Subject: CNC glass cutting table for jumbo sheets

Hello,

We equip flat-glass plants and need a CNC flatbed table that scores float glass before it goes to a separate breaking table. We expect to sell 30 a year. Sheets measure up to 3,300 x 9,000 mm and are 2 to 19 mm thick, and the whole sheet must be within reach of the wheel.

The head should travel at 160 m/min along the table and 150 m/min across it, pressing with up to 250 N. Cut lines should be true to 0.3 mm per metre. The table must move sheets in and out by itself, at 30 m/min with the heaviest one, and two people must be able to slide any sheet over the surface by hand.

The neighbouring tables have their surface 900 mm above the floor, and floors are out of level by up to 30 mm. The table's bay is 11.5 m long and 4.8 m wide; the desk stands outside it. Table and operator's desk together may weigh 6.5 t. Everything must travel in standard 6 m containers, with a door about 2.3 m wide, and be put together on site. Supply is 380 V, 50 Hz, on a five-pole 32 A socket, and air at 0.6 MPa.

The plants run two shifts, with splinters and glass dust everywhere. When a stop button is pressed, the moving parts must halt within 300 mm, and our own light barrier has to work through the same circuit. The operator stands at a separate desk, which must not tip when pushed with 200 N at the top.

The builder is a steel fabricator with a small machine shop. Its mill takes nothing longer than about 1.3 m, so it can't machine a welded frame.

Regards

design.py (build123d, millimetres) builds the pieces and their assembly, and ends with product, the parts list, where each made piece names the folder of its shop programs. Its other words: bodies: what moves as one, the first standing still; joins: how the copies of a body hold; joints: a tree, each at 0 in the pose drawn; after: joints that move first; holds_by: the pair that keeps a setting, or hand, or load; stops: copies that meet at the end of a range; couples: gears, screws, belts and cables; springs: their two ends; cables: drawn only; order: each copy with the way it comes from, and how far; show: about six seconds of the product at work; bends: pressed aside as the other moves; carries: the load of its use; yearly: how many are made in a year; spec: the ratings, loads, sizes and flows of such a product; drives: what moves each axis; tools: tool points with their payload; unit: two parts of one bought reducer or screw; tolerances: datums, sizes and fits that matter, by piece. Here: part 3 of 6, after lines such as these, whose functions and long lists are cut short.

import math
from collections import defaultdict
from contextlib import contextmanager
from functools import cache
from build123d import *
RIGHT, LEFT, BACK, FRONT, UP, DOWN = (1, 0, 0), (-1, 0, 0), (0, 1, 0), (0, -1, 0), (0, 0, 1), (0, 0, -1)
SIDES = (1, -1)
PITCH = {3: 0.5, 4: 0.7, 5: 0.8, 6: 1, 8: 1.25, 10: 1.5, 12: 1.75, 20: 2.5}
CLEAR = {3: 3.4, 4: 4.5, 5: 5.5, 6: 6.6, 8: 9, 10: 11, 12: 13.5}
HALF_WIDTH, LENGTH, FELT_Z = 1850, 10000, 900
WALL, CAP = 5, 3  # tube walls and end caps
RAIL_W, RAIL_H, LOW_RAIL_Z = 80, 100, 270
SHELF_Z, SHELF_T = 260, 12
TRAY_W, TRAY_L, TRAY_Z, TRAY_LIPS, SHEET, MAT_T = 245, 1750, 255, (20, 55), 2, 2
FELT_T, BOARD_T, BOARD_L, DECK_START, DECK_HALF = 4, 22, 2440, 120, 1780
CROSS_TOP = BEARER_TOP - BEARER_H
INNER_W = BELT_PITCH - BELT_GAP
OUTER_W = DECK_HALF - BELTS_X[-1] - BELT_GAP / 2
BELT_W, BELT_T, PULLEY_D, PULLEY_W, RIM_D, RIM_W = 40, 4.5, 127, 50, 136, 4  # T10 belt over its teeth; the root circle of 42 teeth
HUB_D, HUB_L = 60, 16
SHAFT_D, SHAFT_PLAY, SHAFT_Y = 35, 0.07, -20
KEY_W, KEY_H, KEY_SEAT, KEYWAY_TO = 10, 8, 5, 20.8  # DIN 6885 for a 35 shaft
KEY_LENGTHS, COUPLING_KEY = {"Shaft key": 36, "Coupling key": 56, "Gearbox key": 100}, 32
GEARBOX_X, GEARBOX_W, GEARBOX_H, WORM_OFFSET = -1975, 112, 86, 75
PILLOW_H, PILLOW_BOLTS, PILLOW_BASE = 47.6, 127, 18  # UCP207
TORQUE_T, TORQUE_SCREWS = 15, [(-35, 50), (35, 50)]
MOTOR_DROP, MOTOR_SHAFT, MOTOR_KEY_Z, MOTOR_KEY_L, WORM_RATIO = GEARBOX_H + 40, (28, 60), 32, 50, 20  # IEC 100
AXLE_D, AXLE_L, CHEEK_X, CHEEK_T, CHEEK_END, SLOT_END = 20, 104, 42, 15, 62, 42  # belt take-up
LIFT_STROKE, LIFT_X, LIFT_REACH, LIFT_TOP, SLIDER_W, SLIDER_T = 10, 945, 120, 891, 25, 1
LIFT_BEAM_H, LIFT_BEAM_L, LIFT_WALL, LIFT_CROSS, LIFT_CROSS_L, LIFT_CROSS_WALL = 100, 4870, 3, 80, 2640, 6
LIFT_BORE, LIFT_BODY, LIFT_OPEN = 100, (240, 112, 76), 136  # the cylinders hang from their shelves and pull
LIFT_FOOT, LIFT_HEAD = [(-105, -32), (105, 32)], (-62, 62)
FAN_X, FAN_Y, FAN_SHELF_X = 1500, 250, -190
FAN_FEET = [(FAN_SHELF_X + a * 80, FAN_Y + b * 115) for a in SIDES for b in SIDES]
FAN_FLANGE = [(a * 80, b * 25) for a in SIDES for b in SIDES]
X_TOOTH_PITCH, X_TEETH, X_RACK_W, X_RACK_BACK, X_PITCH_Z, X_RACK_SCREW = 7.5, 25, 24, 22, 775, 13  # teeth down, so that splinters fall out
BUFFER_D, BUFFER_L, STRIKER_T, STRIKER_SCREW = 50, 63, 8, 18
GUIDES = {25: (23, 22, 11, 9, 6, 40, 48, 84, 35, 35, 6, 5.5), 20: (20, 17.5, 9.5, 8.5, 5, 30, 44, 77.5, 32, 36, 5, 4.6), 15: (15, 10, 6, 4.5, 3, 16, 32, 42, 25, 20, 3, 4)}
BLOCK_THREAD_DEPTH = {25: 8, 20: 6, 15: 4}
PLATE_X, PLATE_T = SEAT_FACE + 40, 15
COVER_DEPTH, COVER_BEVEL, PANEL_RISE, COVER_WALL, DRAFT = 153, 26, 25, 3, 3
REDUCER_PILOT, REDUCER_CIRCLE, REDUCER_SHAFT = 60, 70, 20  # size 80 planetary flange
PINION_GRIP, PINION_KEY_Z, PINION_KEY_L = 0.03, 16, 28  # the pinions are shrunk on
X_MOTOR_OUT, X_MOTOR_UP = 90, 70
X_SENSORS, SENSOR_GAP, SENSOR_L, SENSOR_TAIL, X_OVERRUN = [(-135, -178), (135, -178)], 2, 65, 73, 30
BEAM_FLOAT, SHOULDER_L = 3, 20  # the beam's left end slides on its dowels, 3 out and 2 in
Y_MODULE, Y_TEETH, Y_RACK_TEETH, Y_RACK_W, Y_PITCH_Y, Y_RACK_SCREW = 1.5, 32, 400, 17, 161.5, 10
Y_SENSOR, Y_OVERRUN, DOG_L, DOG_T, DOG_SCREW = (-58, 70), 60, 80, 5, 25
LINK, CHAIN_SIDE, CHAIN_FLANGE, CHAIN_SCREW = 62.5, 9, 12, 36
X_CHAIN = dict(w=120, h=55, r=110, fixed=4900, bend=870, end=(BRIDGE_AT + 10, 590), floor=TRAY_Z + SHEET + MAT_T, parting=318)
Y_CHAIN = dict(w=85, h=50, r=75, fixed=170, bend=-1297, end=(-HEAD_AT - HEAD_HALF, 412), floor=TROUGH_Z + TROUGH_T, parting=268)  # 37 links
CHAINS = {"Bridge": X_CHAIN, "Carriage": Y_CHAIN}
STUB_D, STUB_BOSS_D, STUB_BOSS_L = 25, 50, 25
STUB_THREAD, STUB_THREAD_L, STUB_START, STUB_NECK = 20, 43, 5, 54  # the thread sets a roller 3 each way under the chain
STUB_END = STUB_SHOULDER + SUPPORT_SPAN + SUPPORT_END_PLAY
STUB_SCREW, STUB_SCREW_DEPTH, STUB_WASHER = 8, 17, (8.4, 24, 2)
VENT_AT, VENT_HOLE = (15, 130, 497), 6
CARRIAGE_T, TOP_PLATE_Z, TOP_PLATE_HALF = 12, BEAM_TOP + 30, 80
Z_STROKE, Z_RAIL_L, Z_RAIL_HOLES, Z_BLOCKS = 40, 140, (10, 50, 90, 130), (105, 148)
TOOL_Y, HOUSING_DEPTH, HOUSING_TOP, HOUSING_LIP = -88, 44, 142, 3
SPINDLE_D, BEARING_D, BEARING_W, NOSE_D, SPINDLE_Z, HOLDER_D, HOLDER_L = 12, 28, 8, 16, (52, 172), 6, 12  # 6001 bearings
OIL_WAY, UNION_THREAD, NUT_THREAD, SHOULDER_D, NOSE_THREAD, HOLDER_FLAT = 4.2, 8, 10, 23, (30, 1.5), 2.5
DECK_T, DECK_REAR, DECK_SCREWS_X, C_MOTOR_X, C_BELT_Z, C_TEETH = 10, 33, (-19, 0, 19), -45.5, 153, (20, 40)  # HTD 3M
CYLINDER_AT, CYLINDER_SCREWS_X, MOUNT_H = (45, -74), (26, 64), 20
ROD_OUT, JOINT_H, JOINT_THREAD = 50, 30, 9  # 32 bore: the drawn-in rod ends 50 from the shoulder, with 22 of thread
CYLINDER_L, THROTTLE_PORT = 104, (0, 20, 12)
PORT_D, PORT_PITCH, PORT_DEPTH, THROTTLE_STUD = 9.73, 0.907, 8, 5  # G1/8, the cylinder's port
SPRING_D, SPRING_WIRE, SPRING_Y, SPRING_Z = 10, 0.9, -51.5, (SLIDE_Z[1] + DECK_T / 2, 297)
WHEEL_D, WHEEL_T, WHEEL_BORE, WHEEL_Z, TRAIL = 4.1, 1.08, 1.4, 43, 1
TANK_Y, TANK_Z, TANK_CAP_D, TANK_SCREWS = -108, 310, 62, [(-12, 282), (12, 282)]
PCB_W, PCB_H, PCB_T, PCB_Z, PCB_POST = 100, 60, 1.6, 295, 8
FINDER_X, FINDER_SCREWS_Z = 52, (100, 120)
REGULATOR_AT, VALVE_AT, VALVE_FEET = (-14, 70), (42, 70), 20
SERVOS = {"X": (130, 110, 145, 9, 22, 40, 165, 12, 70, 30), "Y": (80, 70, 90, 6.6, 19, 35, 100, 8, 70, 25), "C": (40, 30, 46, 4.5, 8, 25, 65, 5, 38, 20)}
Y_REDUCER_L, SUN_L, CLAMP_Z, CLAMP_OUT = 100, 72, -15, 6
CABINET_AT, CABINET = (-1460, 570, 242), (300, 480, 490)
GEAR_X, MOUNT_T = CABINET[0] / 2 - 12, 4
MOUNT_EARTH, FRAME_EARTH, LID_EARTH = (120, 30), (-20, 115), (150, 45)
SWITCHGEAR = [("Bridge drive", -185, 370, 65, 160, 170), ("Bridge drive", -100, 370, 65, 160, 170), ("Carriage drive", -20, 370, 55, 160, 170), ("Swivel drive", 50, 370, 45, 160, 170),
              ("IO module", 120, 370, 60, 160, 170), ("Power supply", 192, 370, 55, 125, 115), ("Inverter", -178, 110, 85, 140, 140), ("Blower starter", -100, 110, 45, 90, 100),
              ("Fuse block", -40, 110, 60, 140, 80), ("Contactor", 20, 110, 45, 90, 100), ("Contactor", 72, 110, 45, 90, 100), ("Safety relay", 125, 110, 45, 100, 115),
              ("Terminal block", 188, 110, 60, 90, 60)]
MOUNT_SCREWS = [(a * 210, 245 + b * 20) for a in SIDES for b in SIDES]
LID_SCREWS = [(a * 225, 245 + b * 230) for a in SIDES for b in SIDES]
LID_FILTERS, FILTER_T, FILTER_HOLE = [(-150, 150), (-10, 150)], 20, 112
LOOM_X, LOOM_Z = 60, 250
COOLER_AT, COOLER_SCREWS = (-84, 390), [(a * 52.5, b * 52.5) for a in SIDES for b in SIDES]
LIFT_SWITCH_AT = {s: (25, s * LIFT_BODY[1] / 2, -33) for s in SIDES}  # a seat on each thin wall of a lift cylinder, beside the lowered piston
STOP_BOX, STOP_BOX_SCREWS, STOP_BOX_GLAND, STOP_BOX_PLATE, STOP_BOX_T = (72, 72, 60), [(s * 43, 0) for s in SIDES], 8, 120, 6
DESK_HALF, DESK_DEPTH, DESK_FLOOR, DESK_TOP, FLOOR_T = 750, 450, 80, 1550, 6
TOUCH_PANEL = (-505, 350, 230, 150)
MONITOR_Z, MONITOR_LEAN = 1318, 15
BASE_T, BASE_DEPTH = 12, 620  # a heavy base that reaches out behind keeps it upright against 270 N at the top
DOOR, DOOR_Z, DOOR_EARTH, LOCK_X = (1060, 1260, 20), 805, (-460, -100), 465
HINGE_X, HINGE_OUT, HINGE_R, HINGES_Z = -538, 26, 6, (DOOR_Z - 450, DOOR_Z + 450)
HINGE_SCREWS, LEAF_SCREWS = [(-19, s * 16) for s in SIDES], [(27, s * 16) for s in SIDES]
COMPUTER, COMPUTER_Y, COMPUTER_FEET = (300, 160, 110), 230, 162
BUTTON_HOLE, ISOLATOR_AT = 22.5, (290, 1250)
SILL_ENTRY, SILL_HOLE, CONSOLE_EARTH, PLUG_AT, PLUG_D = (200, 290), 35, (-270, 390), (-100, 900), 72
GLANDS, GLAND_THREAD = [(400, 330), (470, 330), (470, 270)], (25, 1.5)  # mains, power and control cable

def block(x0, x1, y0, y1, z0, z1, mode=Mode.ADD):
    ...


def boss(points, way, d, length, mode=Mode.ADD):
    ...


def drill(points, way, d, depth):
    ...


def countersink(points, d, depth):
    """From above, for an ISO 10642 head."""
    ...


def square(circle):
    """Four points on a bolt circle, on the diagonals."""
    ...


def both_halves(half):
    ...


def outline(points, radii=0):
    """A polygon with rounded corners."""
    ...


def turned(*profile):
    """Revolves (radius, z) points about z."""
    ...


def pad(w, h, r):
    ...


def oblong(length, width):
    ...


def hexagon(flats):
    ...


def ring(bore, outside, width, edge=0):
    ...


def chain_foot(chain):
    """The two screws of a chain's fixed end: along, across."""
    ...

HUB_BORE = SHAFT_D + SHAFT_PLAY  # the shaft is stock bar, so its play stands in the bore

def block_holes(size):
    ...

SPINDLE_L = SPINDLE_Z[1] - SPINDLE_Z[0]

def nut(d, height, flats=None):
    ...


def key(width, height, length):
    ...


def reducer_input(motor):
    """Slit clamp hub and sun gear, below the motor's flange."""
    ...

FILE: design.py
def make_carriage_reducer_input():
    return reducer_input("Y")


def servo_plugs(motor):
    """Mouths of the power and the encoder plug, which face +y."""
    side, body = SERVOS[motor][0], SERVOS[motor][6]
    return [(0, side / 2 + 12, body - 10 - side / 4), (0, side / 2 + 12, body - 10)]


def servo(motor):
    """Flange on z = 0, shaft to -z."""
    side, pilot, circle, hole, shaft, _, body, flange, cap_d, cap_l = SERVOS[motor]
    h, corner = side / 2, circle / 8 ** 0.5 - hole
    with BuildPart() as part:
        extrude(pad(side, side, side / 16), flange)
        extrude(outline(both_halves([(corner, -h), (corner, -corner), (h, -corner), (h, corner), (corner, corner), (corner, h)]), side / 20), body)
        boss([(0, 0, body)], UP, cap_d, cap_l)
        boss([(0, 0, 0)], DOWN, pilot - 0.04, 2.5)
        boss(servo_plugs(motor), FRONT, min(side / 4.5, 18), 12)
        drill([(*p, 0) for p in square(circle)], UP, hole, flange)
        drill([(0, 0, -3)], UP, shaft + 0.1, body)
        drill([(0, 0, 0.2 * body - 0.05)], UP, side / 2 + 1, 0.6 * body + 0.1)
    return part.part


def servo_rotor(motor):
    side, _, _, _, shaft, length, body = SERVOS[motor][:7]
    with BuildPart() as part:
        boss([(0, 0, -length)], UP, shaft, length + body - 4)
        boss([(0, 0, 0.2 * body)], UP, side / 2, 0.6 * body)
        chamfer(part.edges().sort_by(Axis.Z)[0], 0.5)
    return part.part


def make_bridge_servo():
    return servo("X")


def make_bridge_servo_rotor():
    return servo_rotor("X")


def make_carriage_servo():
    return servo("Y")


def make_carriage_servo_rotor():
    return servo_rotor("Y")


def make_swivel_servo():
    return servo("C")


def make_swivel_servo_rotor():
    return servo_rotor("C")


def chain_line(chain):
    """The chain's centre line in its own plane: lying run, bend, rising run."""
    low, r = chain["floor"] + chain["h"] / 2, chain["r"]
    centre, end = Vector(chain["bend"], low + r), Vector(*chain["end"]) - Vector(40, 0)
    span = end - centre
    rise = math.atan2(span.Y, span.X) - math.asin(r / span.length)
    leave = centre + Vector(-math.sin(rise), math.cos(rise)) * r
    start, enter = Vector(chain["fixed"], low), Vector(chain["bend"], low)
    return Wire([Edge.make_line(start, enter), Edge.make_three_point_arc(enter, centre - Vector(r, 0), leave), Edge.make_line(leave, end)])


def energy_chain(chain, upper):
    """x along the axis, y up, z across."""
    w, h, line = chain["w"], chain["h"], chain_line(chain)
    count = round(line.length / LINK)
    pins = [line.position_at(k / count) for k in range(count + 1)]
    links = [Location((a + b) / 2, math.degrees(math.atan2((b - a).Y, (b - a).X))) for a, b in zip(pins, pins[1:])]
    (x, y), floor = chain["end"], chain["floor"]
    edges = {s: [] for s in SIDES}
    for k, link in enumerate(links):
        for s in SIDES:
            edges[s] += [pins[k] + Vector(0, 0, s * (h / 2 - 7)).cross(line.tangent_at(k / count))]
            edges[s] += [(link * Pos(a * 16, s * h / 2)).position for a in (-1, 1)]
    rim = Wire.make_polygon(edges[1] + [Vector(x - 30, y + h / 2), Vector(x, y + h / 2), Vector(x, y - h / 2), Vector(x - 30, y - h / 2)] + edges[-1][::-1])
    band = Face(rim, [Wire.make_circle(7, Plane(p)) for p in pins[1:]])
    sides = band.split(Plane(origin=(0, chain["parting"], 0), z_dir=BACK), Keep.TOP if upper else Keep.BOTTOM)
    bars = [link * Pos(0, s * (h / 2 - 3.5)) * Face.make_rect(24, 5) for link in links for s in SIDES]
    bars = [bar for bar in bars if all((v.Y > chain["parting"]) == upper for v in bar.vertices())]
    with BuildPart() as part:
        if upper:
            block(x - CHAIN_FLANGE, x, y - 43, y + 43, -w / 2, w / 2)
            block(x - CHAIN_FLANGE, x, y - 16, y + 16, CHAIN_SIDE - w / 2, w / 2 - CHAIN_SIDE, Mode.SUBTRACT)
            drill([(x, y + s * CHAIN_SCREW, 0) for s in SIDES], LEFT, 5, CHAIN_FLANGE)
        else:
            block(chain["fixed"] - 20, chain["fixed"] + 40, floor, floor + 4, -w / 2, w / 2)
            drill([(a, floor, b) for a, b in chain_foot(chain)], BACK, CLEAR[4], 4)
        add([Solid.extrude(Pos(0, 0, z) * sides, (0, 0, CHAIN_SIDE)) for z in (-w / 2, w / 2 - CHAIN_SIDE)]
            + [Solid.extrude(Pos(0, 0, CHAIN_SIDE - w / 2) * bar, (0, 0, w - 2 * CHAIN_SIDE)) for bar in bars], clean=False)
    return part.part


def make_bridge_chain():
    return energy_chain(X_CHAIN, upper=False)


def make_bridge_chain_loop():
    return energy_chain(X_CHAIN, upper=True)


def make_carriage_chain():
    return energy_chain(Y_CHAIN, upper=False)


def make_carriage_chain_loop():
    return energy_chain(Y_CHAIN, upper=True)


# ---------------------------------------------------------------- bought parts of the head

def toothed_radius(teeth):
    """Over the teeth of an HTD 3M pulley."""
    return teeth * 3 / math.tau - 0.38


def toothed_pulley(teeth, bore, hub_d, low, top):
    """z from the belt's lower edge; teeth left plain"""
    r = toothed_radius(teeth)
    with BuildPart() as part:
        boss([(0, 0, low)], UP, hub_d, top - low)
        turned((0, -1.5), (r + 2, -1.5), (r + 2, -0.5), (r, -0.5), (r, 9.5), (r + 2, 9.5), (r + 2, 10.5), (0, 10.5))
        drill([(0, 0, low)], UP, bore, top - low)
        drill([(0, -hub_d / 2, -4.5)], BACK, 3, hub_d / 2)
    return part.part


def make_motor_pulley():
    return toothed_pulley(C_TEETH[0], SERVOS["C"][4], 16, -8, 10.5)


def make_spindle_pulley():
    with BuildPart() as part:
        add(toothed_pulley(C_TEETH[1], SPINDLE_D, 20, -8, 11))
        add(Pos(0, 0, HOUSING_TOP - C_BELT_Z) * ring(SPINDLE_D, NOSE_D, CAP))
    return part.part


def belt_loop(r1, r2, distance, t):
    """Round wheels at the origin and at x = distance."""
    lean = math.asin((r1 - r2) / distance)
    with BuildSketch() as sketch:
        for extra, mode in ((t, Mode.ADD), (0, Mode.SUBTRACT)):
            a, b = [(x + (r + extra) * math.sin(lean), (r + extra) * math.cos(lean)) for x, r in ((0, r1), (distance, r2))]
            with BuildLine():
                ThreePointArc(a, (-r1 - extra, 0), (a[0], -a[1]))
                Line((a[0], -a[1]), (b[0], -b[1]))
                ThreePointArc((b[0], -b[1]), (distance + r2 + extra, 0), b)
                Line(b, a)
            make_face(mode=mode)
    return sketch.sketch


def make_swivel_belt():
    with BuildPart() as part:
        extrude(belt_loop(*map(toothed_radius, C_TEETH), -C_MOTOR_X, 1.3), 9, dir=UP)
    return part.part


def make_scoring_cylinder():
    """32 bore, with an axial port; z from the shoulder behind its nose."""
    with BuildPart() as part:
        turned((0, -22), (15, -22), (15, 0), (19, 0), (19, 14), (17, 14), (17, 76), (19, 76), (19, 92), (8, 92), (8, CYLINDER_L), (0, CYLINDER_L))
        drill([(0, 0, -22)], UP, 12.1, 47)
        drill([(0, 0, 25)], UP, 32, Z_STROKE + 10)
        drill([(0, 0, CYLINDER_L)], DOWN, 5, 30)
        drill([(0, 0, CYLINDER_L)], DOWN, PORT_D, PORT_DEPTH)
    return part.part


def make_scoring_piston():
    with BuildPart() as part:
        boss([(0, 0, 25 + Z_STROKE)], UP, 31.9, 10)
        boss([(0, 0, 25 + Z_STROKE)], DOWN, 12, 3 + Z_STROKE + ROD_OUT)
        boss([(0, 0, -ROD_OUT)], UP, 10, 22)
    return part.part


def make_floating_joint():
    """Lets the rod stand 0.75 off the stud's axis, so that no side load reaches it."""
    with BuildPart() as part:
        turned((0, -DECK_T), (5, -DECK_T), (5, 0), (12, 0), (12, 18), (0, 18))
        extrude(Pos(0, 0, 18) * hexagon(17), JOINT_H - 18)
        drill([(0, 0, JOINT_H)], DOWN, 10, JOINT_THREAD + 3)
    return part.part


def make_landing_throttle():
    """Meters the air in, so that the wheel lands at 300 mm/s at most, with 0.07 J; the air leaves freely."""
    with BuildPart() as part:
        turned((0, -THROTTLE_STUD), (PORT_D / 2, -THROTTLE_STUD), (PORT_D / 2, 0), (7, 0), (7, 19), (2, 19), (2, 23), (4, 23), (4, 27), (0, 27))
        boss([THROTTLE_PORT], FRONT, 9, THROTTLE_PORT[1])
        drill([THROTTLE_PORT], FRONT, 2.5, THROTTLE_PORT[1] + 2)
        drill([(0, 0, -THROTTLE_STUD)], UP, 2, THROTTLE_PORT[2] + THROTTLE_STUD)
    return part.part


def make_head_vent():
    r = VENT_HOLE / 2 - 0.04
    with BuildPart() as part:
        turned((2, -6), (r - 0.5, -6), (r, -5), (r, 0), (4.5, 0), (4.5, 21), (3.5, 22), (2, 22))
    return part.part


def make_wheel_holder():
    """Pillar post with its axle and a 6 shank, which a flat clocks; z from the spindle's nose."""
    axle = WHEEL_Z - SPINDLE_Z[0]
    with BuildPart() as part:
        extrude(Plane.YZ * outline([(-4.5, 0), (-4.5, -4), (TRAIL - 1.8, axle - 1.3), (TRAIL + 1.8, axle - 1.3), (4.5, -6), (4.5, 0)]), 3.5, both=True)
        boss([(0, 0, 0)], UP, HOLDER_D - 0.02, HOLDER_L)
        chamfer(part.edges().sort_by(Axis.Z)[-1], 0.5)
        block(-WHEEL_T / 2 - 0.02, WHEEL_T / 2 + 0.02, -5, 5, axle - 2, axle + 2.6, Mode.SUBTRACT)
        drill([(0, 0, HOLDER_L)], DOWN, 1, HOLDER_L - axle - 2)
        block(HOLDER_FLAT, HOLDER_D, -3, 3, 3, HOLDER_L - 3, Mode.SUBTRACT)
        boss([(3.7, TRAIL, axle)], LEFT, WHEEL_BORE - 0.04, 7.4)
    return part.part


def make_cutting_wheel():
    shoulder = WHEEL_D / 2 - WHEEL_T / 2 / math.tan(math.radians(145 / 2))
    with BuildPart() as part:
        turned((WHEEL_BORE / 2, -WHEEL_T / 2), (shoulder, -WHEEL_T / 2), (WHEEL_D / 2, 0), (shoulder, WHEEL_T / 2), (WHEEL_BORE / 2, WHEEL_T / 2))
    return part.part

def make_slide_spring():
    """Carries the slide's weight, with 15 N raised and 22 N down; z from its lower post. Its coils are one tube"""
    length = SPRING_Z[1] - SPRING_Z[0]
    inside = length + 4
    with BuildPart() as part:
        for d, end, mode in ((SPRING_D, SPRING_WIRE, Mode.ADD), (SPRING_D - 2 * SPRING_WIRE, 0, Mode.SUBTRACT)):
            extrude(Plane.XZ * Pos(0, length / 2) * Rot(0, 0, 90) * oblong(inside + 2 * end, d), SPRING_WIRE / 2, both=True, mode=mode)
        drill([(0, 0, 9)], UP, 2 * SPRING_D, length - 18)
        add(Pos(0, 0, 9) * ring(SPRING_D - 2 * SPRING_WIRE, SPRING_D, length - 18))
    return part.part


def make_oil_union():
    with BuildPart() as part:
        turned((1, -6), (2.5, -6), (2.5, 0), (6, 0), (6, 10), (7.5, 10), (7.5, 24), (4.5, 24), (4.5, 32), (1, 32))
    return part.part


def make_oil_tank():
    with BuildPart() as part:
        turned((2, -16), (6, -16), (6, 0), (35, 0), (35, 95), (18, 112), (18, 170), (15, 170), (15, 111), (33, 94), (33, 3), (2, 3))
    return part.part


def make_tank_cap():
    r = TANK_CAP_D / 2
    with BuildPart() as part:
        turned((18, -45), (r, -45), (r, 8), (r - 5, 12), (r - 5, 32), (r - 8, 35), (0, 35), (0, 0), (18, 0))
        with Locations((0, 0, 25)), PolarLocations(r - 3, 12):
            Cylinder(4, 22, mode=Mode.SUBTRACT)
    return part.part


def make_oil_valve():
    with BuildPart() as part:
        extrude(pad(22, 22, 3), -30)
        boss([(0, -11, -18)], FRONT, 20, 24)
        drill([(0, 0, 0)], DOWN, 12, 14)
        drill([(0, 0, 0)], DOWN, 2, 30)
    return part.part


def footed_valve(width, depth, height):
    with BuildPart() as part:
        extrude(pad(2 * VALVE_FEET + 10, 16, 3), 3)
        extrude(pad(width, depth, 3), height)
        drill([(s * VALVE_FEET, 0, 0) for s in SIDES], UP, CLEAR[4], 3)
    return part.part


def make_pressure_regulator():
    return footed_valve(28, 36, 82)


def make_scoring_valve():
    return footed_valve(18, 32, 64)


def make_edge_finder():
    """y is the height above the felt; the lens looks down."""
    with BuildPart() as part:
        extrude(Pos(0, 98) * pad(32, 56, 3), 20)
        boss([(0, 70, 10)], FRONT, 18, 24)
        drill([(0, z, 0) for z in FINDER_SCREWS_Z], UP, CLEAR[3], 20)
    return part.part


# ---------------------------------------------------------------- bought parts of the table

def make_conveyor_belt():
    """Drawn solid to the tips of its teeth"""
    with BuildPart() as part:
        extrude(belt_loop(PULLEY_D / 2, PULLEY_D / 2, LENGTH - 2 * SHAFT_Y, BELT_T), BELT_W / 2, both=True)
    return part.part


def make_pillow_block():
    """UCP207, about its bore, which lies along x."""
    with BuildPart() as part:
        extrude(Pos(0, 0, -PILLOW_H) * pad(48, 167, 14), PILLOW_BASE)
        extrude(Plane.YZ * outline(both_halves([(47, PILLOW_BASE - PILLOW_H), (44, 0)])), 12, both=True)
        boss([(-15, 0, 0)], RIGHT, 92, 30)
        boss([(0, 0, 44)], UP, 8, 12)  # grease nipple
        drill([(-24, 0, 0)], RIGHT, 47.1, 48)
        drill([(-8.05, 0, 0)], RIGHT, 56.1, 16.1)
        for s in SIDES:
            extrude(Pos(0, s * PILLOW_BOLTS / 2, -PILLOW_H) * Rot(0, 0, 90) * oblong(20, 17), PILLOW_BASE, mode=Mode.SUBTRACT)
    return part.part


def make_pillow_ring():
    with BuildPart() as part:
        turned((HUB_BORE / 2, -17.5), (23.5, -17.5), (23.5, -8), (28, -8), (28, 8), (23.5, 8), (23.5, 25.4), (HUB_BORE / 2, 25.4))
        drill([(0, 23.5, 20)], FRONT, 6, 10)
    return part.part


def make_worm_gearbox():
    """Size 075, about its hollow shaft, which lies along x; the motor flange faces down."""
    half = GEARBOX_W / 2
    with BuildPart() as part:
        extrude(Plane.YZ * outline([(-119, -GEARBOX_H), (GEARBOX_H, -GEARBOX_H), (GEARBOX_H, GEARBOX_H), (-119, GEARBOX_H)], 8), half, both=True)
        for s in SIDES:
            extrude(Plane.YZ.offset(s * half) * Pos(-12, 0) * pad(176, 152, 10), -s * 14, mode=Mode.SUBTRACT)
        boss([(-half, 0, 0)], RIGHT, 140, GEARBOX_W)
        for s in SIDES:
            drill([(s * half, a, b) for a, b in square(115)], (-s, 0, 0), 6.8, 12)
            drill([(s * half, 0, 0)], (-s, 0, 0), 80, 3)
        with Locations((0, -119, 0)), GridLocations(16, 1, 5, 1):  # cooling ribs
            Box(8, 10, 130, mode=Mode.SUBTRACT)
        boss([(0, -WORM_OFFSET, GEARBOX_H)], UP, 62, 2)  # cap of the worm's bearing
        extrude(Pos(0, 20, GEARBOX_H) * hexagon(17), 6)  # breather
        boss([(0, 20, GEARBOX_H)], UP, 13, 16)
        boss([(0, -WORM_OFFSET, -GEARBOX_H)], DOWN, 84, 28)
        boss([(0, -WORM_OFFSET, -GEARBOX_H - 28)], DOWN, 200, 12)
        drill([(-half, 0, 0)], RIGHT, 50.1, GEARBOX_W)
        drill([(-15.05, 0, 0)], RIGHT, 121, 30.1)
        drill([(x, y - SHAFT_Y, -GEARBOX_H) for x, y in TORQUE_SCREWS], UP, 10, 18)
        drill([(a, b - WORM_OFFSET, -GEARBOX_H - 28) for a, b in square(165)], DOWN, 10, 12)
        drill([(0, -WORM_OFFSET, -MOTOR_DROP)], UP, 130, 4)
        drill([(0, -WORM_OFFSET, -MOTOR_DROP)], UP, 40.1, MOTOR_DROP + 72)
        drill([(0, -WORM_OFFSET, 50 - MOTOR_DROP - 0.05)], UP, 52.1, 16.1)
    return part.part


def make_worm():
    """z from the motor's flange; its thread is left plain"""
    d, length = MOTOR_SHAFT
    with BuildPart() as part:
        turned((d / 2, 5), (20, 5), (20, 50), (26, 50), (26, 66), (14.5, 66), (14.5, 180), (20, 180), (20, 196), (0, 196), (0, length + 2), (d / 2, length + 2))
        block(0, d / 2 + 3.3, -4, 4, 0, length, Mode.SUBTRACT)
    return part.part


def make_worm_wheel():
    with BuildPart() as part:
        turned((HUB_BORE / 2, -60), (25, -60), (25, -15), (60, -15), (60, 15), (25, 15), (25, 72), (HUB_BORE / 2, 72))
        block(0, KEYWAY_TO, -KEY_W / 2, KEY_W / 2, -60, 72, Mode.SUBTRACT)
        drill([(0, 25, 65)], FRONT, 6, 10)
    return part.part


def make_conveyor_motor():
    """IEC 100L, with the reduced B5 flange FF165 on z = 0, hanging."""
    bore = MOTOR_SHAFT[0] / 2 + 0.05
    with BuildPart() as part:
        turned((bore, 3.5), (64.98, 3.5), (64.98, 0), (100, 0), (100, -12), (66, -12), (66, -54), (78, -58), (78, -230), (92, -230), (92, -305), (76, -325), (0, -325),
               (0, -250), (bore, -250), (bore, -210.05), (41, -210.05), (41, -69.95), (bore, -69.95))
        with Locations((0, 0, -145)), PolarLocations(83, 24, 7.5):
            Box(14, 4, 170)
        extrude(Plane.YZ.offset(-70) * Pos(0, -115) * pad(100, 110, 8), -70)  # terminal box
        drill([(*p, 0) for p in square(165)], DOWN, CLEAR[10], 12)
    return part.part


def make_conveyor_rotor():
    d, length = MOTOR_SHAFT
    with BuildPart() as part:
        turned((0, length), (d / 2 - 1, length), (d / 2, length - 1), (d / 2, -70), (40, -70), (40, -210), (d / 2, -210), (d / 2, -245), (0, -245))
        extrude(Plane(origin=(d / 2 - 4, 0, MOTOR_KEY_Z), x_dir=UP, z_dir=RIGHT) * oblong(MOTOR_KEY_L, 8), 7, mode=Mode.SUBTRACT)
    return part.part


def make_motor_key():
    return key(8, 7, MOTOR_KEY_L)


def make_slider_strip():
    """Lets the belt slide on its beam"""
    with BuildPart() as part:
        block(-SLIDER_W / 2, SLIDER_W / 2, -LIFT_BEAM_L, LIFT_BEAM_L, 0, SLIDER_T)
    return part.part


def make_lift_cylinder():
    """Hangs from z = 0."""
    w, depth, h = LIFT_BODY
    with BuildPart() as part:
        extrude(pad(w, depth, 6), -h)
        drill([(0, 0, -20)], DOWN, LIFT_BORE, 20 + LIFT_STROKE)
        drill([(0, 0, -h)], UP, 30.1, 30)
        drill([(s * 94, 0, -h) for s in SIDES], UP, 36.1, h - 4)
        drill([(*p, 0) for p in LIFT_FOOT], DOWN, 12, 24)
        for s, seat in LIFT_SWITCH_AT.items():
            drill([seat], (0, -s, 0), 3, 8)
    return part.part


def make_lift_piston():
    with BuildPart() as part:
        extrude(Pos(0, 0, -LIFT_OPEN) * pad(236, 89, 6), 25)
        boss([(0, 0, -20 - LIFT_STROKE)], DOWN, LIFT_BORE - 0.1, 20)
        boss([(0, 0, -LIFT_OPEN)], UP, 30, LIFT_OPEN - 40)
        boss([(s * 94, 0, -LIFT_OPEN) for s in SIDES], UP, 36, LIFT_OPEN - 18)
        drill([(x, 0, -LIFT_OPEN) for x in LIFT_HEAD], UP, 12, 25)
    return part.part


def make_blower():
    """y from its outlet flange, z from its feet. Its impeller is left out"""
    outlet, axis = CROSS_TOP - RAIL_H / 2 - SHELF_Z, 265
    with BuildPart() as part:
        boss([(-62, FAN_Y, axis)], RIGHT, 430, 124)
        fillet(part.edges().filter_by(GeomType.CIRCLE), 25)
        block(-60, 60, 0, FAN_Y, outlet - 34, outlet + 34)
        block(-92, 92, 0, 8, outlet - 38, outlet + 38)
        boss([(62, FAN_Y, axis)], RIGHT, 150, 40)
        boss([(-62, FAN_Y, axis)], LEFT, 175, 270)
        block(FAN_SHELF_X - 60, FAN_SHELF_X + 60, FAN_Y - 60, FAN_Y + 60, 0, axis - 50)
        extrude(Pos(FAN_SHELF_X, FAN_Y) * pad(190, 260, 10), 10)
        drill([(102, FAN_Y, axis)], LEFT, 130, 60)
        drill([(50, FAN_Y, axis)], LEFT, 390, 100)
        block(-56, 56, 0, FAN_Y, outlet - 28, outlet + 28, Mode.SUBTRACT)
        with Locations((100, FAN_Y, axis)), GridLocations(1, 12, 1, 9):  # inlet guard
            Box(3, 3, 134)
        drill([(*p, 0) for p in FAN_FEET], UP, CLEAR[8], 10)
        drill([(a, 0, outlet + b) for a, b in FAN_FLANGE], BACK, CLEAR[5], 8)
    return part.part


def make_air_receiver():
    with BuildPart() as part:
        boss([(FAN_SHELF_X - 260, FAN_Y, 150)], RIGHT, 200, 520)
        fillet(part.edges().filter_by(GeomType.CIRCLE), 60)
        block(FAN_SHELF_X - 60, FAN_SHELF_X + 60, FAN_Y - 50, FAN_Y + 50, 0, 80)
        extrude(Pos(FAN_SHELF_X, FAN_Y) * pad(190, 260, 10), 10)
        drill([(*p, 0) for p in FAN_FEET], UP, CLEAR[8], 10)
    return part.part


def make_air_unit():
    with BuildPart() as part:
        extrude(pad(110, 30, 4), 3)
        extrude(pad(70, 50, 5), 60)
        boss([(0, -25, 32)], FRONT, 42, 80)
        boss([(0, 25, 32)], BACK, 36, 40)
        boss([(0, 0, 60)], UP, 42, 18)
        boss([(35, 14, 40)], RIGHT, 12, 80)  # plug for the shop's air line
        block(56, 90, -3, 31, 23, 57)  # shut-off valve
        boss([(73, 14, 57)], UP, 28, 20)
        drill([(s * 45, 0, 0) for s in SIDES], UP, CLEAR[5], 3)
    return part.part


def make_lift_valve():
    with BuildPart() as part:
        extrude(pad(110, 30, 4), 3)
        extrude(pad(70, 36, 3), 40)
        drill([(s * 45, 0, 0) for s in SIDES], UP, CLEAR[5], 3)
    return part.part


def make_cabinet():
    x, y, z = CABINET[0] / 2, CABINET[1] / 2, CABINET[2]
    with BuildPart() as part:
        block(-x, x, -y, y, 0, z)
        block(SHEET - x, x - SHEET, SHEET - y, y - SHEET, SHEET, z - SHEET, Mode.SUBTRACT)
        block(-x, 0, 8 - y, y - 8, 28, z - 28, Mode.SUBTRACT)
        block(-x, 0, 25 - y, y - 25, 8, z - 8, Mode.SUBTRACT)
        boss([(x - SHEET, *p) for p in MOUNT_SCREWS], LEFT, 14, x - SHEET - GEAR_X - MOUNT_T)
        drill([(GEAR_X + MOUNT_T, *p) for p in MOUNT_SCREWS], RIGHT, 6, 8)
        boss([(-x, *p) for p in LID_SCREWS], RIGHT, 9, 8)
        drill([(-x, *p) for p in LID_SCREWS], RIGHT, 4, 8)
        drill([(*FRAME_EARTH, 0)], UP, CLEAR[6], SHEET)
        drill([(-70, s * 100, 0) for s in SIDES], UP, CLEAR[8], SHEET)
        block(-18, LOOM_X + 70, y, y + 16, LOOM_Z - 32, LOOM_Z + 18)  # entry that clamps the loom between foam strips; the foam is left out
        block(-10, LOOM_X + 62, y - SHEET, y + 16, LOOM_Z - 20, LOOM_Z + 6, Mode.SUBTRACT)
        drill([(COOLER_AT[0], y, COOLER_AT[1])], FRONT, FILTER_HOLE, SHEET)
        drill([(COOLER_AT[0] + a, y, COOLER_AT[1] + b) for a, b in COOLER_SCREWS], FRONT, CLEAR[4], SHEET)
        block(-125, -15, y, y + 30, 100, 140)  # sockets for the console's two cables
    return part.part


def make_cabinet_lid():
    with BuildPart() as part:
        extrude(Plane.YZ * Pos(0, CABINET[2] / 2) * pad(*CABINET[1:], 4), -SHEET)
        drill([(0, *p) for p in LID_SCREWS], LEFT, CLEAR[4], SHEET)
        drill([(0, *p) for p in LID_FILTERS], LEFT, FILTER_HOLE, SHEET)
        drill([(0, y + a, z + b) for y, z in LID_FILTERS for a, b in COOLER_SCREWS], LEFT, CLEAR[4], SHEET)
        boss([(0, *LID_EARTH)], RIGHT, 6, 10)  # earth stud
    return part.part


def make_cabinet_filter():
    """Louvres that shed downward, toward -y. The mat behind them is left out"""
    with BuildPart() as part:
        extrude(pad(124, 124, 6), FILTER_T)
        with Locations((0, 0, FILTER_T / 2)), GridLocations(1, 10, 1, 9):
            Box(92, 7, 2 * FILTER_T, rotation=(15, 0, 0), mode=Mode.SUBTRACT)
        drill([(0, 0, 0)], UP, FILTER_HOLE, FILTER_T / 2)
        drill([(*p, 0) for p in COOLER_SCREWS], UP, CLEAR[4], FILTER_T)
    return part.part


def make_stop_box():
    with BuildPart() as part:
        extrude(pad(*STOP_BOX[:2], 6), STOP_BOX[2])
        extrude(pad(100, 20, 4), 3)
        glands = [(s * STOP_BOX_GLAND, 0, STOP_BOX[2] / 2) for s in SIDES]
        boss(glands, FRONT, 14, STOP_BOX[1] / 2 + 15)
        drill(glands, FRONT, 6.2, STOP_BOX[1])
        drill([(0, 0, STOP_BOX[2])], DOWN, 22, 48)
        drill([(*p, 0) for p in STOP_BOX_SCREWS], UP, CLEAR[5], 3)
    return part.part


def make_cabinet_fan():
    with BuildPart() as part:
        extrude(pad(120, 120, 6), 25)
        drill([(0, 0, 0)], UP, 115, 25)
        boss([(0, 0, 1)], UP, 44, 24)
        with Locations((0, 0, 23.5)), PolarLocations(40, 4):
            Box(38, 5, 3)
        with Locations((0, 0, 11)), PolarLocations(37, 7):
            Box(36, 22, 1.5, rotation=(35, 0, 0))
        drill([(*p, 0) for p in COOLER_SCREWS], UP, 4, 25)
    return part.part


def make_mounting_plate():
    side, end = CABINET[1] / 2 - 14, CABINET[1] / 2 - 30
    with BuildPart() as part:
        extrude(outline(both_halves([(end, 14), (end, 34), (side, 34), (side, 456), (end, 456), (end, 476)]), 3), MOUNT_T)
        drill([(*p, 0) for p in MOUNT_SCREWS], UP, CLEAR[6], MOUNT_T)
        drill([(y, z + s * (h / 2 + 7), 0) for _, y, z, _, h, _ in SWITCHGEAR for s in SIDES], UP, 4, MOUNT_T)
        drill([(*MOUNT_EARTH, 0)], UP, 6, MOUNT_T)
    return part.part


def switchgear(name):
    """A panel unit on z = 0, with a lug above and below, and its terminals in front."""
    w, h, depth = next(row[3:] for row in SWITCHGEAR if row[0] == name)
    with BuildPart() as part:
        extrude(pad(w, h, 2), depth)
        extrude(pad(20, h + 28, 3), 3)
        for s in SIDES:
            block(5 - w / 2, w / 2 - 5, s * (h / 2 - 25), s * (h / 2 - 8), depth - 4, depth, Mode.SUBTRACT)
        drill([(0, s * (h / 2 + 7), 0) for s in SIDES], UP, CLEAR[4], 3)
    return part.part


def make_bridge_drive():
    return switchgear("Bridge drive")


def make_carriage_drive():
    return switchgear("Carriage drive")


def make_swivel_drive():
    return switchgear("Swivel drive")


def make_io_module():
    return switchgear("IO module")


def make_inverter():
    return switchgear("Inverter")


def make_power_supply():
    return switchgear("Power supply")


def make_safety_relay():
    return switchgear("Safety relay")


def make_contactor():
    return switchgear("Contactor")


def make_fuse_block():
    return switchgear("Fuse block")


def make_blower_starter():
    return switchgear("Blower starter")


def make_terminal_block():
    return switchgear("Terminal block")


# ---------------------------------------------------------------- bought parts of the console

CASTOR_H = DESK_FLOOR - FLOOR_T - BASE_T


def make_castor():
    with BuildPart() as part:
        boss([(-13, 14, 25)], RIGHT, 50, 26)
        extrude(Plane.YZ * outline([(-20, CASTOR_H - 8), (6, 19), (22, 19), (20, CASTOR_H - 8)]), 18, both=True)
        boss([(0, 0, CASTOR_H)], DOWN, 50, 9)
        boss([(0, 0, CASTOR_H)], UP, 12, 32)
    return part.part


def make_door_hinge():
    """The fixed half, about its pin, which lies along y."""
    with BuildPart() as part:
        block(-32, -HINGE_R - 0.5, -30, 30, -HINGE_OUT, 0)
        for s in SIDES:
            block(-HINGE_R - 1, 0, s * 15, s * 30, -HINGE_R + 1, 0)
            boss([(0, s * 15, 0)], (0, s, 0), 2 * HINGE_R, 15)
        boss([(0, -15, 0)], BACK, 6, 30)
        countersink([(*p, 0) for p in HINGE_SCREWS], 6, HINGE_OUT)
    return part.part


def make_door_hinge_leaf():
    with BuildPart() as part:
        block(HINGE_R + 0.5, 40, -30, 30, DOOR[2] - HINGE_OUT, 0)
        block(0, HINGE_R + 1, -14.95, 14.95, -HINGE_R + 1, 0)
        boss([(0, -14.95, 0)], BACK, 2 * HINGE_R, 29.9)
        drill([(0, -15, 0)], BACK, 6.1, 30)
        countersink([(*p, 0) for p in LEAF_SCREWS], 6, HINGE_OUT)
    return part.part


LOCK_GRIP, TONGUE_T = DOOR[2] + SHEET, 4


def make_door_lock():
    """The door's face is z = 0."""
    with BuildPart() as part:
        turned((6.05, -18), (11, -18), (11, 0), (14, 0), (13, 5), (8.05, 5), (8.05, -6), (6.05, -6))
    return part.part


def make_lock_barrel():
    with BuildPart() as part:
        turned((0, -LOCK_GRIP), (8, -LOCK_GRIP), (8, -18.05), (6, -18.05), (6, -5.95), (8, -5.95), (8, -3), (0, -3))
        block(-4, 4, -4, 4, 0.2 - LOCK_GRIP - TONGUE_T, 4)  # squares for the tongue and for the key
        drill([(0, 0, -LOCK_GRIP - TONGUE_T)], UP, 6, 14)
    return part.part


def make_lock_tongue():
    with BuildPart() as part:
        extrude(Pos(17, 0, -LOCK_GRIP) * pad(56, 20, 8), -TONGUE_T)
        block(-4.05, 4.05, -4.05, 4.05, -LOCK_GRIP - TONGUE_T, -LOCK_GRIP, Mode.SUBTRACT)
    return part.part


def make_lock_nut():
    return nut(22, 5, 27)


def make_control_computer():
    with BuildPart() as part:
        extrude(pad(*COMPUTER[:2], 4), COMPUTER[2])
        extrude(pad(2 * COMPUTER_FEET + 16, 40, 3), 3)
        with Locations((0, -25, COMPUTER[2])), GridLocations(20, 1, 13, 1):  # cooling ribs
            Box(10, 90, 20, mode=Mode.SUBTRACT)
        drill([(s * COMPUTER_FEET, 0, 0) for s in SIDES], UP, CLEAR[4], 3)
    return part.part


def make_monitor():
    """y from its VESA 100 face."""
    with BuildPart() as part:
        block(-70, 70, -125, 0, -70, 70)
        face = Plane(origin=(0, -140, 0), x_dir=RIGHT, z_dir=(0, -math.cos(math.radians(MONITOR_LEAN)), math.sin(math.radians(MONITOR_LEAN))))
        extrude(face * pad(530, 412, 8), -40)
        extrude(face * pad(490, 372, 2), 30, mode=Mode.SUBTRACT)
        extrude(face * pad(490, 372, 2), -3, mode=Mode.SUBTRACT)
        drill([(a * 50, 0, b * 50) for a in SIDES for b in SIDES], FRONT, 4, 10)
    return part.part


def make_touch_panel():
    with BuildPart() as part:
        extrude(pad(*TOUCH_PANEL[2:], 6), 18)
        extrude(Pos(0, 0, 18) * pad(TOUCH_PANEL[2] - 40, TOUCH_PANEL[3] - 36, 2), -2, mode=Mode.SUBTRACT)
        drill([(s * 90, 0, 0) for s in SIDES], UP, 4, 10)
    return part.part


def make_keyboard():
    with BuildPart() as part:
        extrude(pad(440, 140, 8), 14)
        with Locations((0, 0, 16)), GridLocations(26, 24, 16, 5):
            Box(22, 20, 4)
    return part.part


def make_mouse():
    with BuildPart() as part:
        extrude(pad(60, 105, 28), 32)
        fillet(part.edges().group_by(Axis.Z)[-1], 20)
    return part.part


def push_button(*head):
    """For a 22.5 hole; the panel's face is z = 0."""
    with BuildPart() as part:
        turned((0, -45), (10, -45), (10, -14), (11, -14), (11, 0), *head)
    return part.part


def make_green_button():
    return push_button((15, 0), (15, 8), (12, 9), (12, 14), (0, 15))


def make_red_button():
    return make_green_button()


def make_jog_button():
    return push_button((15, 0), (15, 8), (12, 9), (0, 9))


def make_stop_button():
    return push_button((15, 0), (15, 12), (10, 12), (10, 22), (26, 22), (26, 30), (18, 37), (0, 40))


def make_stop_collar():
    return ring(BUTTON_HOLE, 90, 1)


def make_isolator():
    with BuildPart() as part:
        add(push_button((15, 0), (15, 2), (0, 2)))
        extrude(pad(70, 110, 8), 12)
        extrude(pad(20, 90, 6), 38)
    return part.part


def make_mains_plug():
    """IEC 60309, five poles"""
    with BuildPart() as part:
        turned((0, 0), (16, 0), (20, 30), (32, 50), (PLUG_D / 2, 100), (PLUG_D / 2, 125), (31, 125), (31, 170), (29, 170), (29, 130), (0, 130))
        with PolarLocations(15, 5), Locations((0, 0, 148)):
            Cylinder(3, 36)
    return part.part


def make_console_terminals():
    with BuildPart() as part:
        extrude(pad(400, 60, 3), 50)
        extrude(pad(440, 20, 3), 3)
        drill([(s * 210, 0, 0) for s in SIDES], UP, CLEAR[4], 3)
    return part.part


# ---------------------------------------------------------------- list of pieces

PIECES = {}


def made(material, finish, *names, **more):
    for name in names:
        PIECES[name] = {"folder": name.lower().replace(" ", "_"), "material": material, "finish": finish, **more}


def bought(name, sold_as, finish=None, grams=None, material=None, **more):
    PIECES[name] = {k: v for k, v in dict(bought=sold_as, finish=finish, grams=grams, material=material, **more).items() if v is not None}


def threads(d, points, way, depth, male=False, pitch=None):
    return [{"male": male, "d": d, "pitch": pitch or PITCH[d], "from": list(p), "to": [a + depth * b for a, b in zip(p, way)]} for p in points]


WHITE, CREAM, TEAL, VIOLET, GREY = "#e8e9ec paint", "#e2dfd0 paint", "#35bfa5 plastic", "#7584bd paint", "#d3d3d1 paint"
STEEL, SHEET_STEEL, ALUMINIUM, ORIGIN = "mild steel S235", "steel DC01", "aluminium 6061-T6", [(0, 0, 0)]
made(STEEL, WHITE, "Corner leg", "End leg", "Side leg", "Side joint leg", "Inner leg", "Right joint leg", "Left joint leg", "Foot plate", "Leg cap", "End rail cap", "Riser cap", "Cross rail", "Air rail",
     "Blower rail", "Long rail", "End rail", "Riser", "Right side rail", "Left side rail", "Side rail cap", "Stop plate", "Stop box plate", "Edge spacer", "Deck bearer", "Right fascia", "Left fascia", "Cylinder shelf", "Blower shelf",
     "Cabinet shelf", "Tray bracket", "Roller boss", "Sensor shelf", "Bearing stand", "Torque plate", "Idler cheek", "Guard rib", "Guard end", "Pulley guard", "Shaft guard", "Lift beam", "Lift cross beam", "Lift fork", "Middle fork", "Air panel", "Head back")
made(SHEET_STEEL, WHITE, "Limit flag", "Home flag", "Cable duct", "Chain bracket", "Console band", "Button panel", "Panel cheek", "Console floor")
made(SHEET_STEEL, CREAM, "Chain tray")
made("rubber", "black rubber", "Tray mat")
made(SHEET_STEEL, GREY, "Console left side", "Console right side", "Knee panel", "Console back", "Console door", "Console pocket")
made(SHEET_STEEL, VIOLET, "Console portal", "Pillar cheek", "Console sill", "Console ledge", "Screen niche")
made(STEEL, GREY, "Console base")
made(STEEL, "zinc steel", "Mounting plate", "Limit dog", "Rail seat", "Drag guide", "Bridge setting plate", "Carriage setting plate")
made(STEEL, TEAL.replace("plastic", "paint"), "Striker")
made(STEEL, "blackened steel", "End stop", "Stop foot", "Stop rib")
made("MDF", "#1d1d1f paint", "Inner board", "Outer board", "Slotted board", "Half board")
made("maple", "#f1e8d2 paint", "Side strip", "Inner end strip", "Outer end strip")
made("steel C45", "steel", "Left shaft", "Middle shaft", "Right shaft", "Coupling", "Idler axle", "Idler spacer")
made("steel C45", "blackened steel", "Roller axle")
made("stainless steel 303", "stainless steel", "Spindle", "Inner spacer", "Outer spacer")
made("acetal (POM)", "#efe9d5 plastic", "Return roller", "Chain roller")
made(ALUMINIUM, "aluminium", "Idler", "End plate", "Stop post", "Top plate", "Front plate", "Slide plate", "Spindle housing", "Bearing cap", "Motor deck", "Cylinder mount")
made("aluminium 6063-T6", "#ececee paint", "Beam")
made("aluminium 5052-H32", WHITE, "Chain trough", "Tank bracket")
made("ABS", TEAL, "Left cover", "Right cover", "Left head shell", "Right head shell")
made("FR4", "green", "Head board")
PIECES["Idler axle"]["threads"] = threads(8, [(AXLE_D / 2, 0, s * CHEEK_X) for s in SIDES], LEFT, AXLE_D)
PIECES["Roller boss"]["threads"] = threads(STUB_THREAD, ORIGIN, UP, STUB_BOSS_L)
PIECES["Roller axle"]["threads"] = threads(STUB_THREAD, [(0, 0, STUB_START)], UP, STUB_THREAD_L, True) + threads(STUB_SCREW, [(0, 0, STUB_END)], DOWN, STUB_SCREW_DEPTH)
PIECES["Spindle"]["threads"] = threads(SPINDLE_D, [(0, 0, SPINDLE_L)], DOWN, NUT_THREAD, True, 1)
PIECES["End plate"]["threads"] = threads(12, [(*p, 0) for p in X_SENSORS], UP, PLATE_T, pitch=1)
PIECES["Top plate"]["threads"] = threads(12, [(*Y_SENSOR, 0)], UP, CARRIAGE_T, pitch=1)
PIECES["Motor deck"]["threads"] = threads(10, [(CYLINDER_AT[0], CYLINDER_AT[1] - TOOL_Y, 0)], UP, DECK_T, pitch=1.25)

for name, standard in {"Frame nut": "ISO4032 M12", "Jack nut": "ISO4032 M8", "Chain nut": "ISO4032 M4", "Cover washer": "ISO7089 M6", "Head washer": "ISO7089 M4", "Clinch nut": "CLINCH M6",
                       "Fine nut": "ISO4035 M12x1", "Rod nut": "ISO4035 M10x1.25", "Post nut": "ISO4035 M4", "Earth nut": "ISO4032 M6", "Slot washer": "ISO7089 M8", "Beam dowel": "ISO2338 10x40", "Carriage dowel": "ISO2338 6x20",
                       "Idler bearing inner": "BEARING 6004", "Idler bearing outer": "BEARING 6004", "Spindle bearing inner": "BEARING 6001", "Spindle bearing outer": "BEARING 6001"}.items():
    bought(name, standard)
for name, length in KEY_LENGTHS.items():
    bought(name, f"parallel key DIN 6885 A 10x8x{length}", "steel", round(0.6 * length), "steel")
bought("Pinion key", f"parallel key DIN 6885 A 6x6x{PINION_KEY_L}", "steel", 8, "steel")
bought("Fitted bolt", "hexagon fitted bolt DIN 609 M12x30", "blackened steel", 45, "steel", threads=threads(12, [(0, 0, -2 * WALL)], DOWN, 20, True))
bought("Shoulder screw", f"shoulder screw ISO 7379 10x{SHOULDER_L}, M8", "blackened steel", 28, "steel", threads=threads(8, ORIGIN, DOWN, 13, True))
bought("Dowel bush", "solid bronze plain bush 10x12x15, greased", "brass", 4, "phosphor bronze")
bought("Earth lug", "toothed ring lug M6 for 6 mm2", "tin", 3, "copper")
for name in ("Seat grout", "Rail bed", "Rack bed"):
    bought(name, "pourable epoxy resin for bedding machine guides", "#c9cbcc plastic", material="epoxy resin")
bought("Circlip", "circlip DIN 472 42x1.75", "blackened steel", 6, "spring steel", flexible=True)
bought("Axle washer", "large washer ISO 7093 8.4x24x2", "blackened steel", 6, "steel")
bought("Axle nut", f"ISO4032 M{STUB_THREAD}", "blackened steel")
bought("Levelling foot", "levelling foot M20x180, 70 base, with locknut", "zinc steel", 950, "steel", threads=threads(20, [(0, 0, 20)], UP, 180, True))
bought("Pillow washer", "heavy washer DIN 7349 13x30x6", "zinc steel", 27, "steel")
bought("Weld nut", "hexagon weld nut M12", "steel", 20, "steel", threads=threads(12, ORIGIN, UP, 12))
bought("Hole plug", "EPDM blanking plug for a 30 hole", "#e8e9ec rubber", 3, "rubber")
bought("Grommet", "EPDM push-in grommet for a 35 hole", "black rubber", 3, "rubber")
bought("Cable gland", "cable gland M25x1.5 for 11 to 17 cable", "black plastic", 18, "PA6", threads=threads(GLAND_THREAD[0], ORIGIN, DOWN, 8, True, GLAND_THREAD[1]))
bought("Cover standoff", "hexagon standoff M6x150, male and female", "zinc steel", 100, "steel", threads=threads(6, ORIGIN, DOWN, 12, True) + threads(6, [(0, 0, COVER_DEPTH - COVER_WALL)], DOWN, 14))
bought("Board standoff", "hexagon standoff M3x8, male and female", "brass", 2, "brass", threads=threads(3, ORIGIN, DOWN, 6, True) + threads(3, [(0, 0, PCB_POST)], DOWN, 6))
bought("Bridge buffer", f"cellular polyurethane buffer {BUFFER_D}x{BUFFER_L}, 330 J, with M10 stud", "black rubber", 95, "rubber", threads=threads(10, ORIGIN, DOWN, 15, True))
bought("Carriage buffer", "rubber buffer 40x40 with M8 stud", "black rubber", 75, "rubber", threads=threads(8, ORIGIN, DOWN, 15, True))
bought("Proximity switch", "inductive proximity sensor M12 PNP 24 V 10 mA", "nickel", 35, threads=threads(12, ORIGIN, UP, SENSOR_L, True, 1))
bought("Slide sensor", "flat inductive proximity sensor, range 4 mm, PNP 24 V 10 mA", "black plastic", 8)
bought("Lift sensor", "reed sensor for pneumatic cylinders 24 V 10 mA", "black plastic", 5)
bought("Sheet sensor", "ultrasonic sensor M12 PNP 24 V 20 mA", "black plastic", 30, threads=threads(12, ORIGIN, DOWN, 34, True, 1))
for axis, size, series, rail_grams, block_grams in (("Bridge", 25, "HG25", 12130, 510), ("Carriage", 20, "HG20", 8440, 300), ("Slide", 15, "MGN15", 148, 59)):
    bought(f"{axis} rail", f"linear guide rail {series}, hardened and ground", "steel", rail_grams, "steel")
    bought(f"{axis} block", f"linear guide ball block {series} with wipers", "steel", block_grams, "steel",
           threads=threads(GUIDES[size][10], [(*p, GUIDES[size][5]) for p in block_holes(size)], DOWN, BLOCK_THREAD_DEPTH[size]))
bought("Middle bridge rail", PIECES["Bridge rail"]["bought"], "steel", 6930, "steel")
for axis, teeth, rack_grams, pinion_grams in (("Bridge", f"pitch {X_TOOTH_PITCH}", 4350, 500), ("Carriage", f"module {Y_MODULE}", 4570, 240)):
    bought(f"{axis} rack", f"rack and pinion set, {teeth}, hardened and ground", "steel", rack_grams, "steel")
    bought(f"{axis} pinion", PIECES[f"{axis} rack"]["bought"], "blackened steel", pinion_grams, "steel")
for axis, motor, sold_as, grams, seat in (("Bridge", "X", "right-angle planetary reducer 3:1, size 80, 85 N m", (3300, 350, 220), threads(8, [(a, X_MOTOR_UP, X_MOTOR_OUT + b) for a, b in square(SERVOS["X"][2])], FRONT, 15)),
                                          ("Carriage", "Y", "planetary reducer 3:1, size 80, 85 N m", (1600, 330, 170), threads(6, [(*p, Y_REDUCER_L) for p in square(SERVOS["Y"][2])], DOWN, 15))):
    bought(f"{axis} reducer", sold_as, "aluminium", grams[0], threads=threads(6, [(*p, 0) for p in square(REDUCER_CIRCLE)], UP, 14) + seat)
    bought(f"{axis} reducer output", sold_as, "steel", grams[1], "steel")
    bought(f"{axis} reducer input", sold_as, "steel", grams[2], "steel", threads=threads(5, [(SERVOS[motor][4] / 2 + CLAMP_OUT, 0.75, CLAMP_Z)], BACK, 15))
for axis, rating, grams in (("Bridge", "380 V 1500 W 6 N m", (5600, 1900)), ("Carriage", "220 V 750 W 2.4 N m", (2100, 700)), ("Swivel", "220 V 100 W 0.32 N m", (400, 100))):
    bought(f"{axis} servo", f"AC servo motor {rating} with 17-bit absolute encoder", "black paint", grams[0])
    bought(f"{axis} servo rotor", PIECES[f"{axis} servo"]["bought"], "steel", grams[1], "steel")
for (axis, chain), grams in zip(CHAINS.items(), ((7100, 1900), (2400, 900))):
    bought(f"{axis} chain", f"energy chain {chain['w']} x {chain['h']}, pitch {LINK}, R{chain['r']}, with strain relief in its end links", "black plastic", grams[0], "PA6")
    bought(f"{axis} chain loop", PIECES[f"{axis} chain"]["bought"], "black plastic", grams[1], "PA6", threads=threads(5, [(chain["end"][0], chain["end"][1] + s * CHAIN_SCREW, 0) for s in SIDES], LEFT, CHAIN_FLANGE))
bought("Motor pulley", "timing pulley HTD 3M, 20 teeth, 8 bore", "aluminium", 10, "aluminium", threads=threads(3, [(0, -8, -4.5)], BACK, 4))
bought("Spindle pulley", "timing pulley HTD 3M, 40 teeth, 12 bore", "aluminium", 38, "aluminium", threads=threads(3, [(0, -10, -4.5)], BACK, 4))
bought("Swivel belt", "timing belt HTD 183-3M-9", "black rubber", 4, "rubber")
bought("Scoring cylinder", "low-friction round pneumatic cylinder 32x40, M30x1.5 nose, axial port, spring return of 80 N at most", "aluminium", 300,
       threads=threads(30, ORIGIN, DOWN, 22, True, 1.5) + threads(PORT_D, [(0, 0, CYLINDER_L)], DOWN, PORT_DEPTH, pitch=PORT_PITCH))
bought("Scoring piston", PIECES["Scoring cylinder"]["bought"], "chrome", 150, "steel", threads=threads(10, [(0, 0, -ROD_OUT)], UP, 22, True, 1.25))
bought("Floating joint", "floating joint M10x1.25 for piston rods", "zinc steel", 100, "steel", threads=threads(10, ORIGIN, DOWN, DECK_T, True, 1.25) + threads(10, [(0, 0, JOINT_H)], DOWN, JOINT_THREAD + 3, pitch=1.25))
bought("Landing throttle", "one-way throttle G1/8, meter-in, for 4 tube", "nickel", 22, "brass", threads=threads(PORT_D, ORIGIN, DOWN, THROTTLE_STUD, True, PORT_PITCH))
bought("Head vent", "vent nipple for a 6 hole", "white plastic", 1, "ABS")
bought("Slide spring", "extension spring, wire 0.9, outer 10, 50 coils, free length 62, two loops", "steel", 8, "spring steel")

bought("Wheel holder", "pillar post, 6 shank, with axle and carbide glass cutting wheel 4.1 x 1.08, 145 deg", "steel", 6, "steel")
bought("Cutting wheel", PIECES["Wheel holder"]["bought"], "blackened steel", material="carbide")
bought("Oil union", "rotary push-in fitting M5 for 3 tube", "nickel", 18, "brass", threads=threads(5, ORIGIN, DOWN, 6, True))
bought("Oil tank", "oil reservoir 0.35 l, M12x1 outlet", "aluminium", 210, "aluminium", threads=threads(12, ORIGIN, DOWN, 16, True, 1) + threads(36, [(0, 0, 170)], DOWN, 45, True, 3))
bought("Tank cap", "vented filler cap, 36 thread", "black plastic", 45, "PP", threads=threads(36, [(0, 0, -45)], UP, 45, pitch=3))
bought("Oil valve", "2/2 solenoid valve 24 V 3 W, shut at rest, with metering needle", "brass", 90, threads=threads(12, ORIGIN, DOWN, 14, pitch=1))
bought("Pressure regulator", "proportional pressure regulator 24 V 3 W, 0 to 0.6 MPa", "#d9dadc plastic", 150)
bought("Scoring valve", "3/2 solenoid valve 24 V 2 W, vented at rest", "aluminium", 90)
bought("Edge finder", "photoelectric glass edge sensor 24 V 30 mA", "#8c9094 paint", 85)
for name, width in (("Inner felt", INNER_W), ("Outer felt", OUTER_W), ("Slotted felt", INNER_W)):  # air holes and slot are punched through once it is glued down
    bought(name, f"antistatic table felt {FELT_T} thick, off a roll {width:g} wide", "#454c52 felt", material="felt")
bought("Conveyor belt", "polyurethane timing belt 40 T10, steel cords, nylon-faced teeth, spliced endless", "#4fb5ae rubber", 3700, "rubber")
bought("Drive pulley", "timing pulley T10, 42 teeth, 35 bore with keyway", "aluminium", 1700, "aluminium", threads=threads(8, [(0, HUB_D / 2, (PULLEY_W + HUB_L) / 2)], FRONT, (HUB_D - SHAFT_D) / 2))
bought("Slider strip", f"self-adhesive UHMW-PE slide tape {SLIDER_W} x {SLIDER_T}", "white plastic", 230, "UHMW-PE")
bought("Pillow block", "pillow block ball bearing UCP207", "#c4d4bd paint", 1250, "cast iron")
bought("Pillow ring", PIECES["Pillow block"]["bought"], "blackened steel", 330, "steel", threads=threads(6, [(0, 23.5, 20)], FRONT, 6))
bought("Worm gearbox", f"worm gearbox size 075, {WORM_RATIO}:1, 210 N m, 35 hollow shaft, 28 input bore, FF165 flange", "#d0d3d6 paint", 5500,
       threads=threads(10, [(x, y - SHAFT_Y, -GEARBOX_H) for x, y in TORQUE_SCREWS], UP, 18) + threads(10, [(a, b - WORM_OFFSET, -GEARBOX_H - 40) for a, b in square(165)], UP, 12))
bought("Worm wheel", PIECES["Worm gearbox"]["bought"], "blackened steel", 2500, "steel", threads=threads(6, [(0, 25, 65)], FRONT, 7.5))
bought("Worm", PIECES["Worm gearbox"]["bought"], "steel", 1200, "steel")
bought("Conveyor motor", "three-phase motor 380 V 2200 W, four poles, IEC 100L with reduced B5 flange FF165", "#c9cbc8 paint", 16000)
bought("Conveyor rotor", PIECES["Conveyor motor"]["bought"], "steel", 5500, "steel")
bought("Motor key", f"parallel key DIN 6885 A 8x7x{MOTOR_KEY_L}", "steel", 21, "steel")
bought("Lift cylinder", "guided compact pneumatic cylinder 100x10", "aluminium", 4200,
       threads=threads(12, [(*p, 0) for p in LIFT_FOOT], DOWN, 24) + threads(3, [LIFT_SWITCH_AT[1]], FRONT, 8) + threads(3, [LIFT_SWITCH_AT[-1]], BACK, 8))
bought("Lift piston", PIECES["Lift cylinder"]["bought"], "steel", 6000, "steel", threads=threads(12, [(x, 0, -LIFT_OPEN) for x in LIFT_HEAD], UP, 25))
bought("Blower", "centrifugal blower 380 V 1500 W, 3 kPa", "#24282a paint", 32000)
bought("Air receiver", "air receiver 15 l, 1 MPa, with safety valve and drain", "#24282a paint", 11000, "steel")
bought("Air unit", "air filter regulator G1/4 with lockable shut-off and dump valve, gauge and pressure switch", "#3a3f44 paint", 800)
bought("Lift valve", "3/2 solenoid valve 24 V 3 W, vented at rest through a throttle", "#3a3f44 paint", 300)
bought("Cabinet", "steel enclosure 480 x 490 x 300, IP54", "#d6d3c4 paint", 13200, "steel", threads=threads(6, [(GEAR_X + MOUNT_T, *p) for p in MOUNT_SCREWS], RIGHT, 8) + threads(4, [(-CABINET[0] / 2, *p) for p in LID_SCREWS], RIGHT, 8))
bought("Cabinet fan", "fan 120 x 25, 24 V 5 W", "black plastic", 160, threads=threads(4, [(*p, 0) for p in COOLER_SCREWS], UP, 25))
bought("Cabinet lid", "enclosure lid 480 x 490 with gasket and earth stud", "#d6d3c4 paint", 3400, "steel", threads=threads(6, [(0, *LID_EARTH)], RIGHT, 10, True))
bought("Cabinet filter", "louvred filter with mat, IP54, for a 120 opening", "#d6d3c4 plastic", 110, "ABS")
bought("Stop box", "enclosure for one 22 mm button, IP65, with two cable glands", "yellow plastic", 130, threads=threads(22, [(0, 0, STOP_BOX[2])], DOWN, 16, pitch=1))
BRAKING = "with braking resistor, dynamic braking and safe torque off"
for name, sold_as, grams in (("Bridge drive", f"servo drive 380 V 1500 W, 18 A peak, {BRAKING}", 1800), ("Carriage drive", f"servo drive 220 V 750 W, 15 A peak, {BRAKING}", 1300),
                             ("Swivel drive", f"servo drive 220 V 100 W, 3 A peak, {BRAKING}", 900), ("IO module", "fieldbus input and output module 24 V", 500),
                             ("Inverter", "frequency inverter 380 V 2200 W, with braking resistor and safe torque off", 1400), ("Power supply", "power supply 24 V 5 A", 600),
                             ("Safety relay", "two-channel safety relay 24 V, with instant and delayed contacts", 350), ("Contactor", "contactor 380 V 32 A, 24 V coil, with mirror contact", 550),
                             ("Fuse block", "fuse block, four ways of 380 V 16 A and two of 220 V 10 A with neutral", 700),
                             ("Blower starter", "twin starter 380 V, two outputs of 4 A with an overload trip each, 24 V coil", 600),
                             ("Terminal block", "terminal block with 32 A circuit breaker, 4 A fuse and earth bar", 450)):
    bought(name, sold_as, "yellow plastic" if name == "Safety relay" else "dark grey plastic", grams)
bought("Castor", "braked castor 50 for 100 kg, M12 stem", "black plastic", 350, threads=threads(12, [(0, 0, CASTOR_H)], UP, 32, True))
bought("Door hinge", "screw-on hinge, 180 deg, for a door 20 deep", "black paint", 230, "zinc")
bought("Door hinge leaf", PIECES["Door hinge"]["bought"], "black paint", 95, "zinc")
bought("Door lock", "quarter-turn lock for a square key", "chrome", 35, "zinc", threads=threads(22, ORIGIN, DOWN, 18, True, 1.5))
bought("Lock barrel", PIECES["Door lock"]["bought"], "chrome", 22, "zinc", threads=threads(6, [(0, 0, 0.2 - LOCK_GRIP - TONGUE_T)], UP, 13.8))
bought("Lock tongue", "tongue 45 long for a quarter-turn lock", "zinc steel", 31, "steel")
bought("Lock nut", "thin nut M22x1.5", "zinc steel", 10, "steel", threads=threads(22, ORIGIN, UP, 5, pitch=1.5))
bought("Control computer", "fanless industrial computer 220 V 60 W with motion controller and fieldbus master", "#3a3f44 paint", 4500)
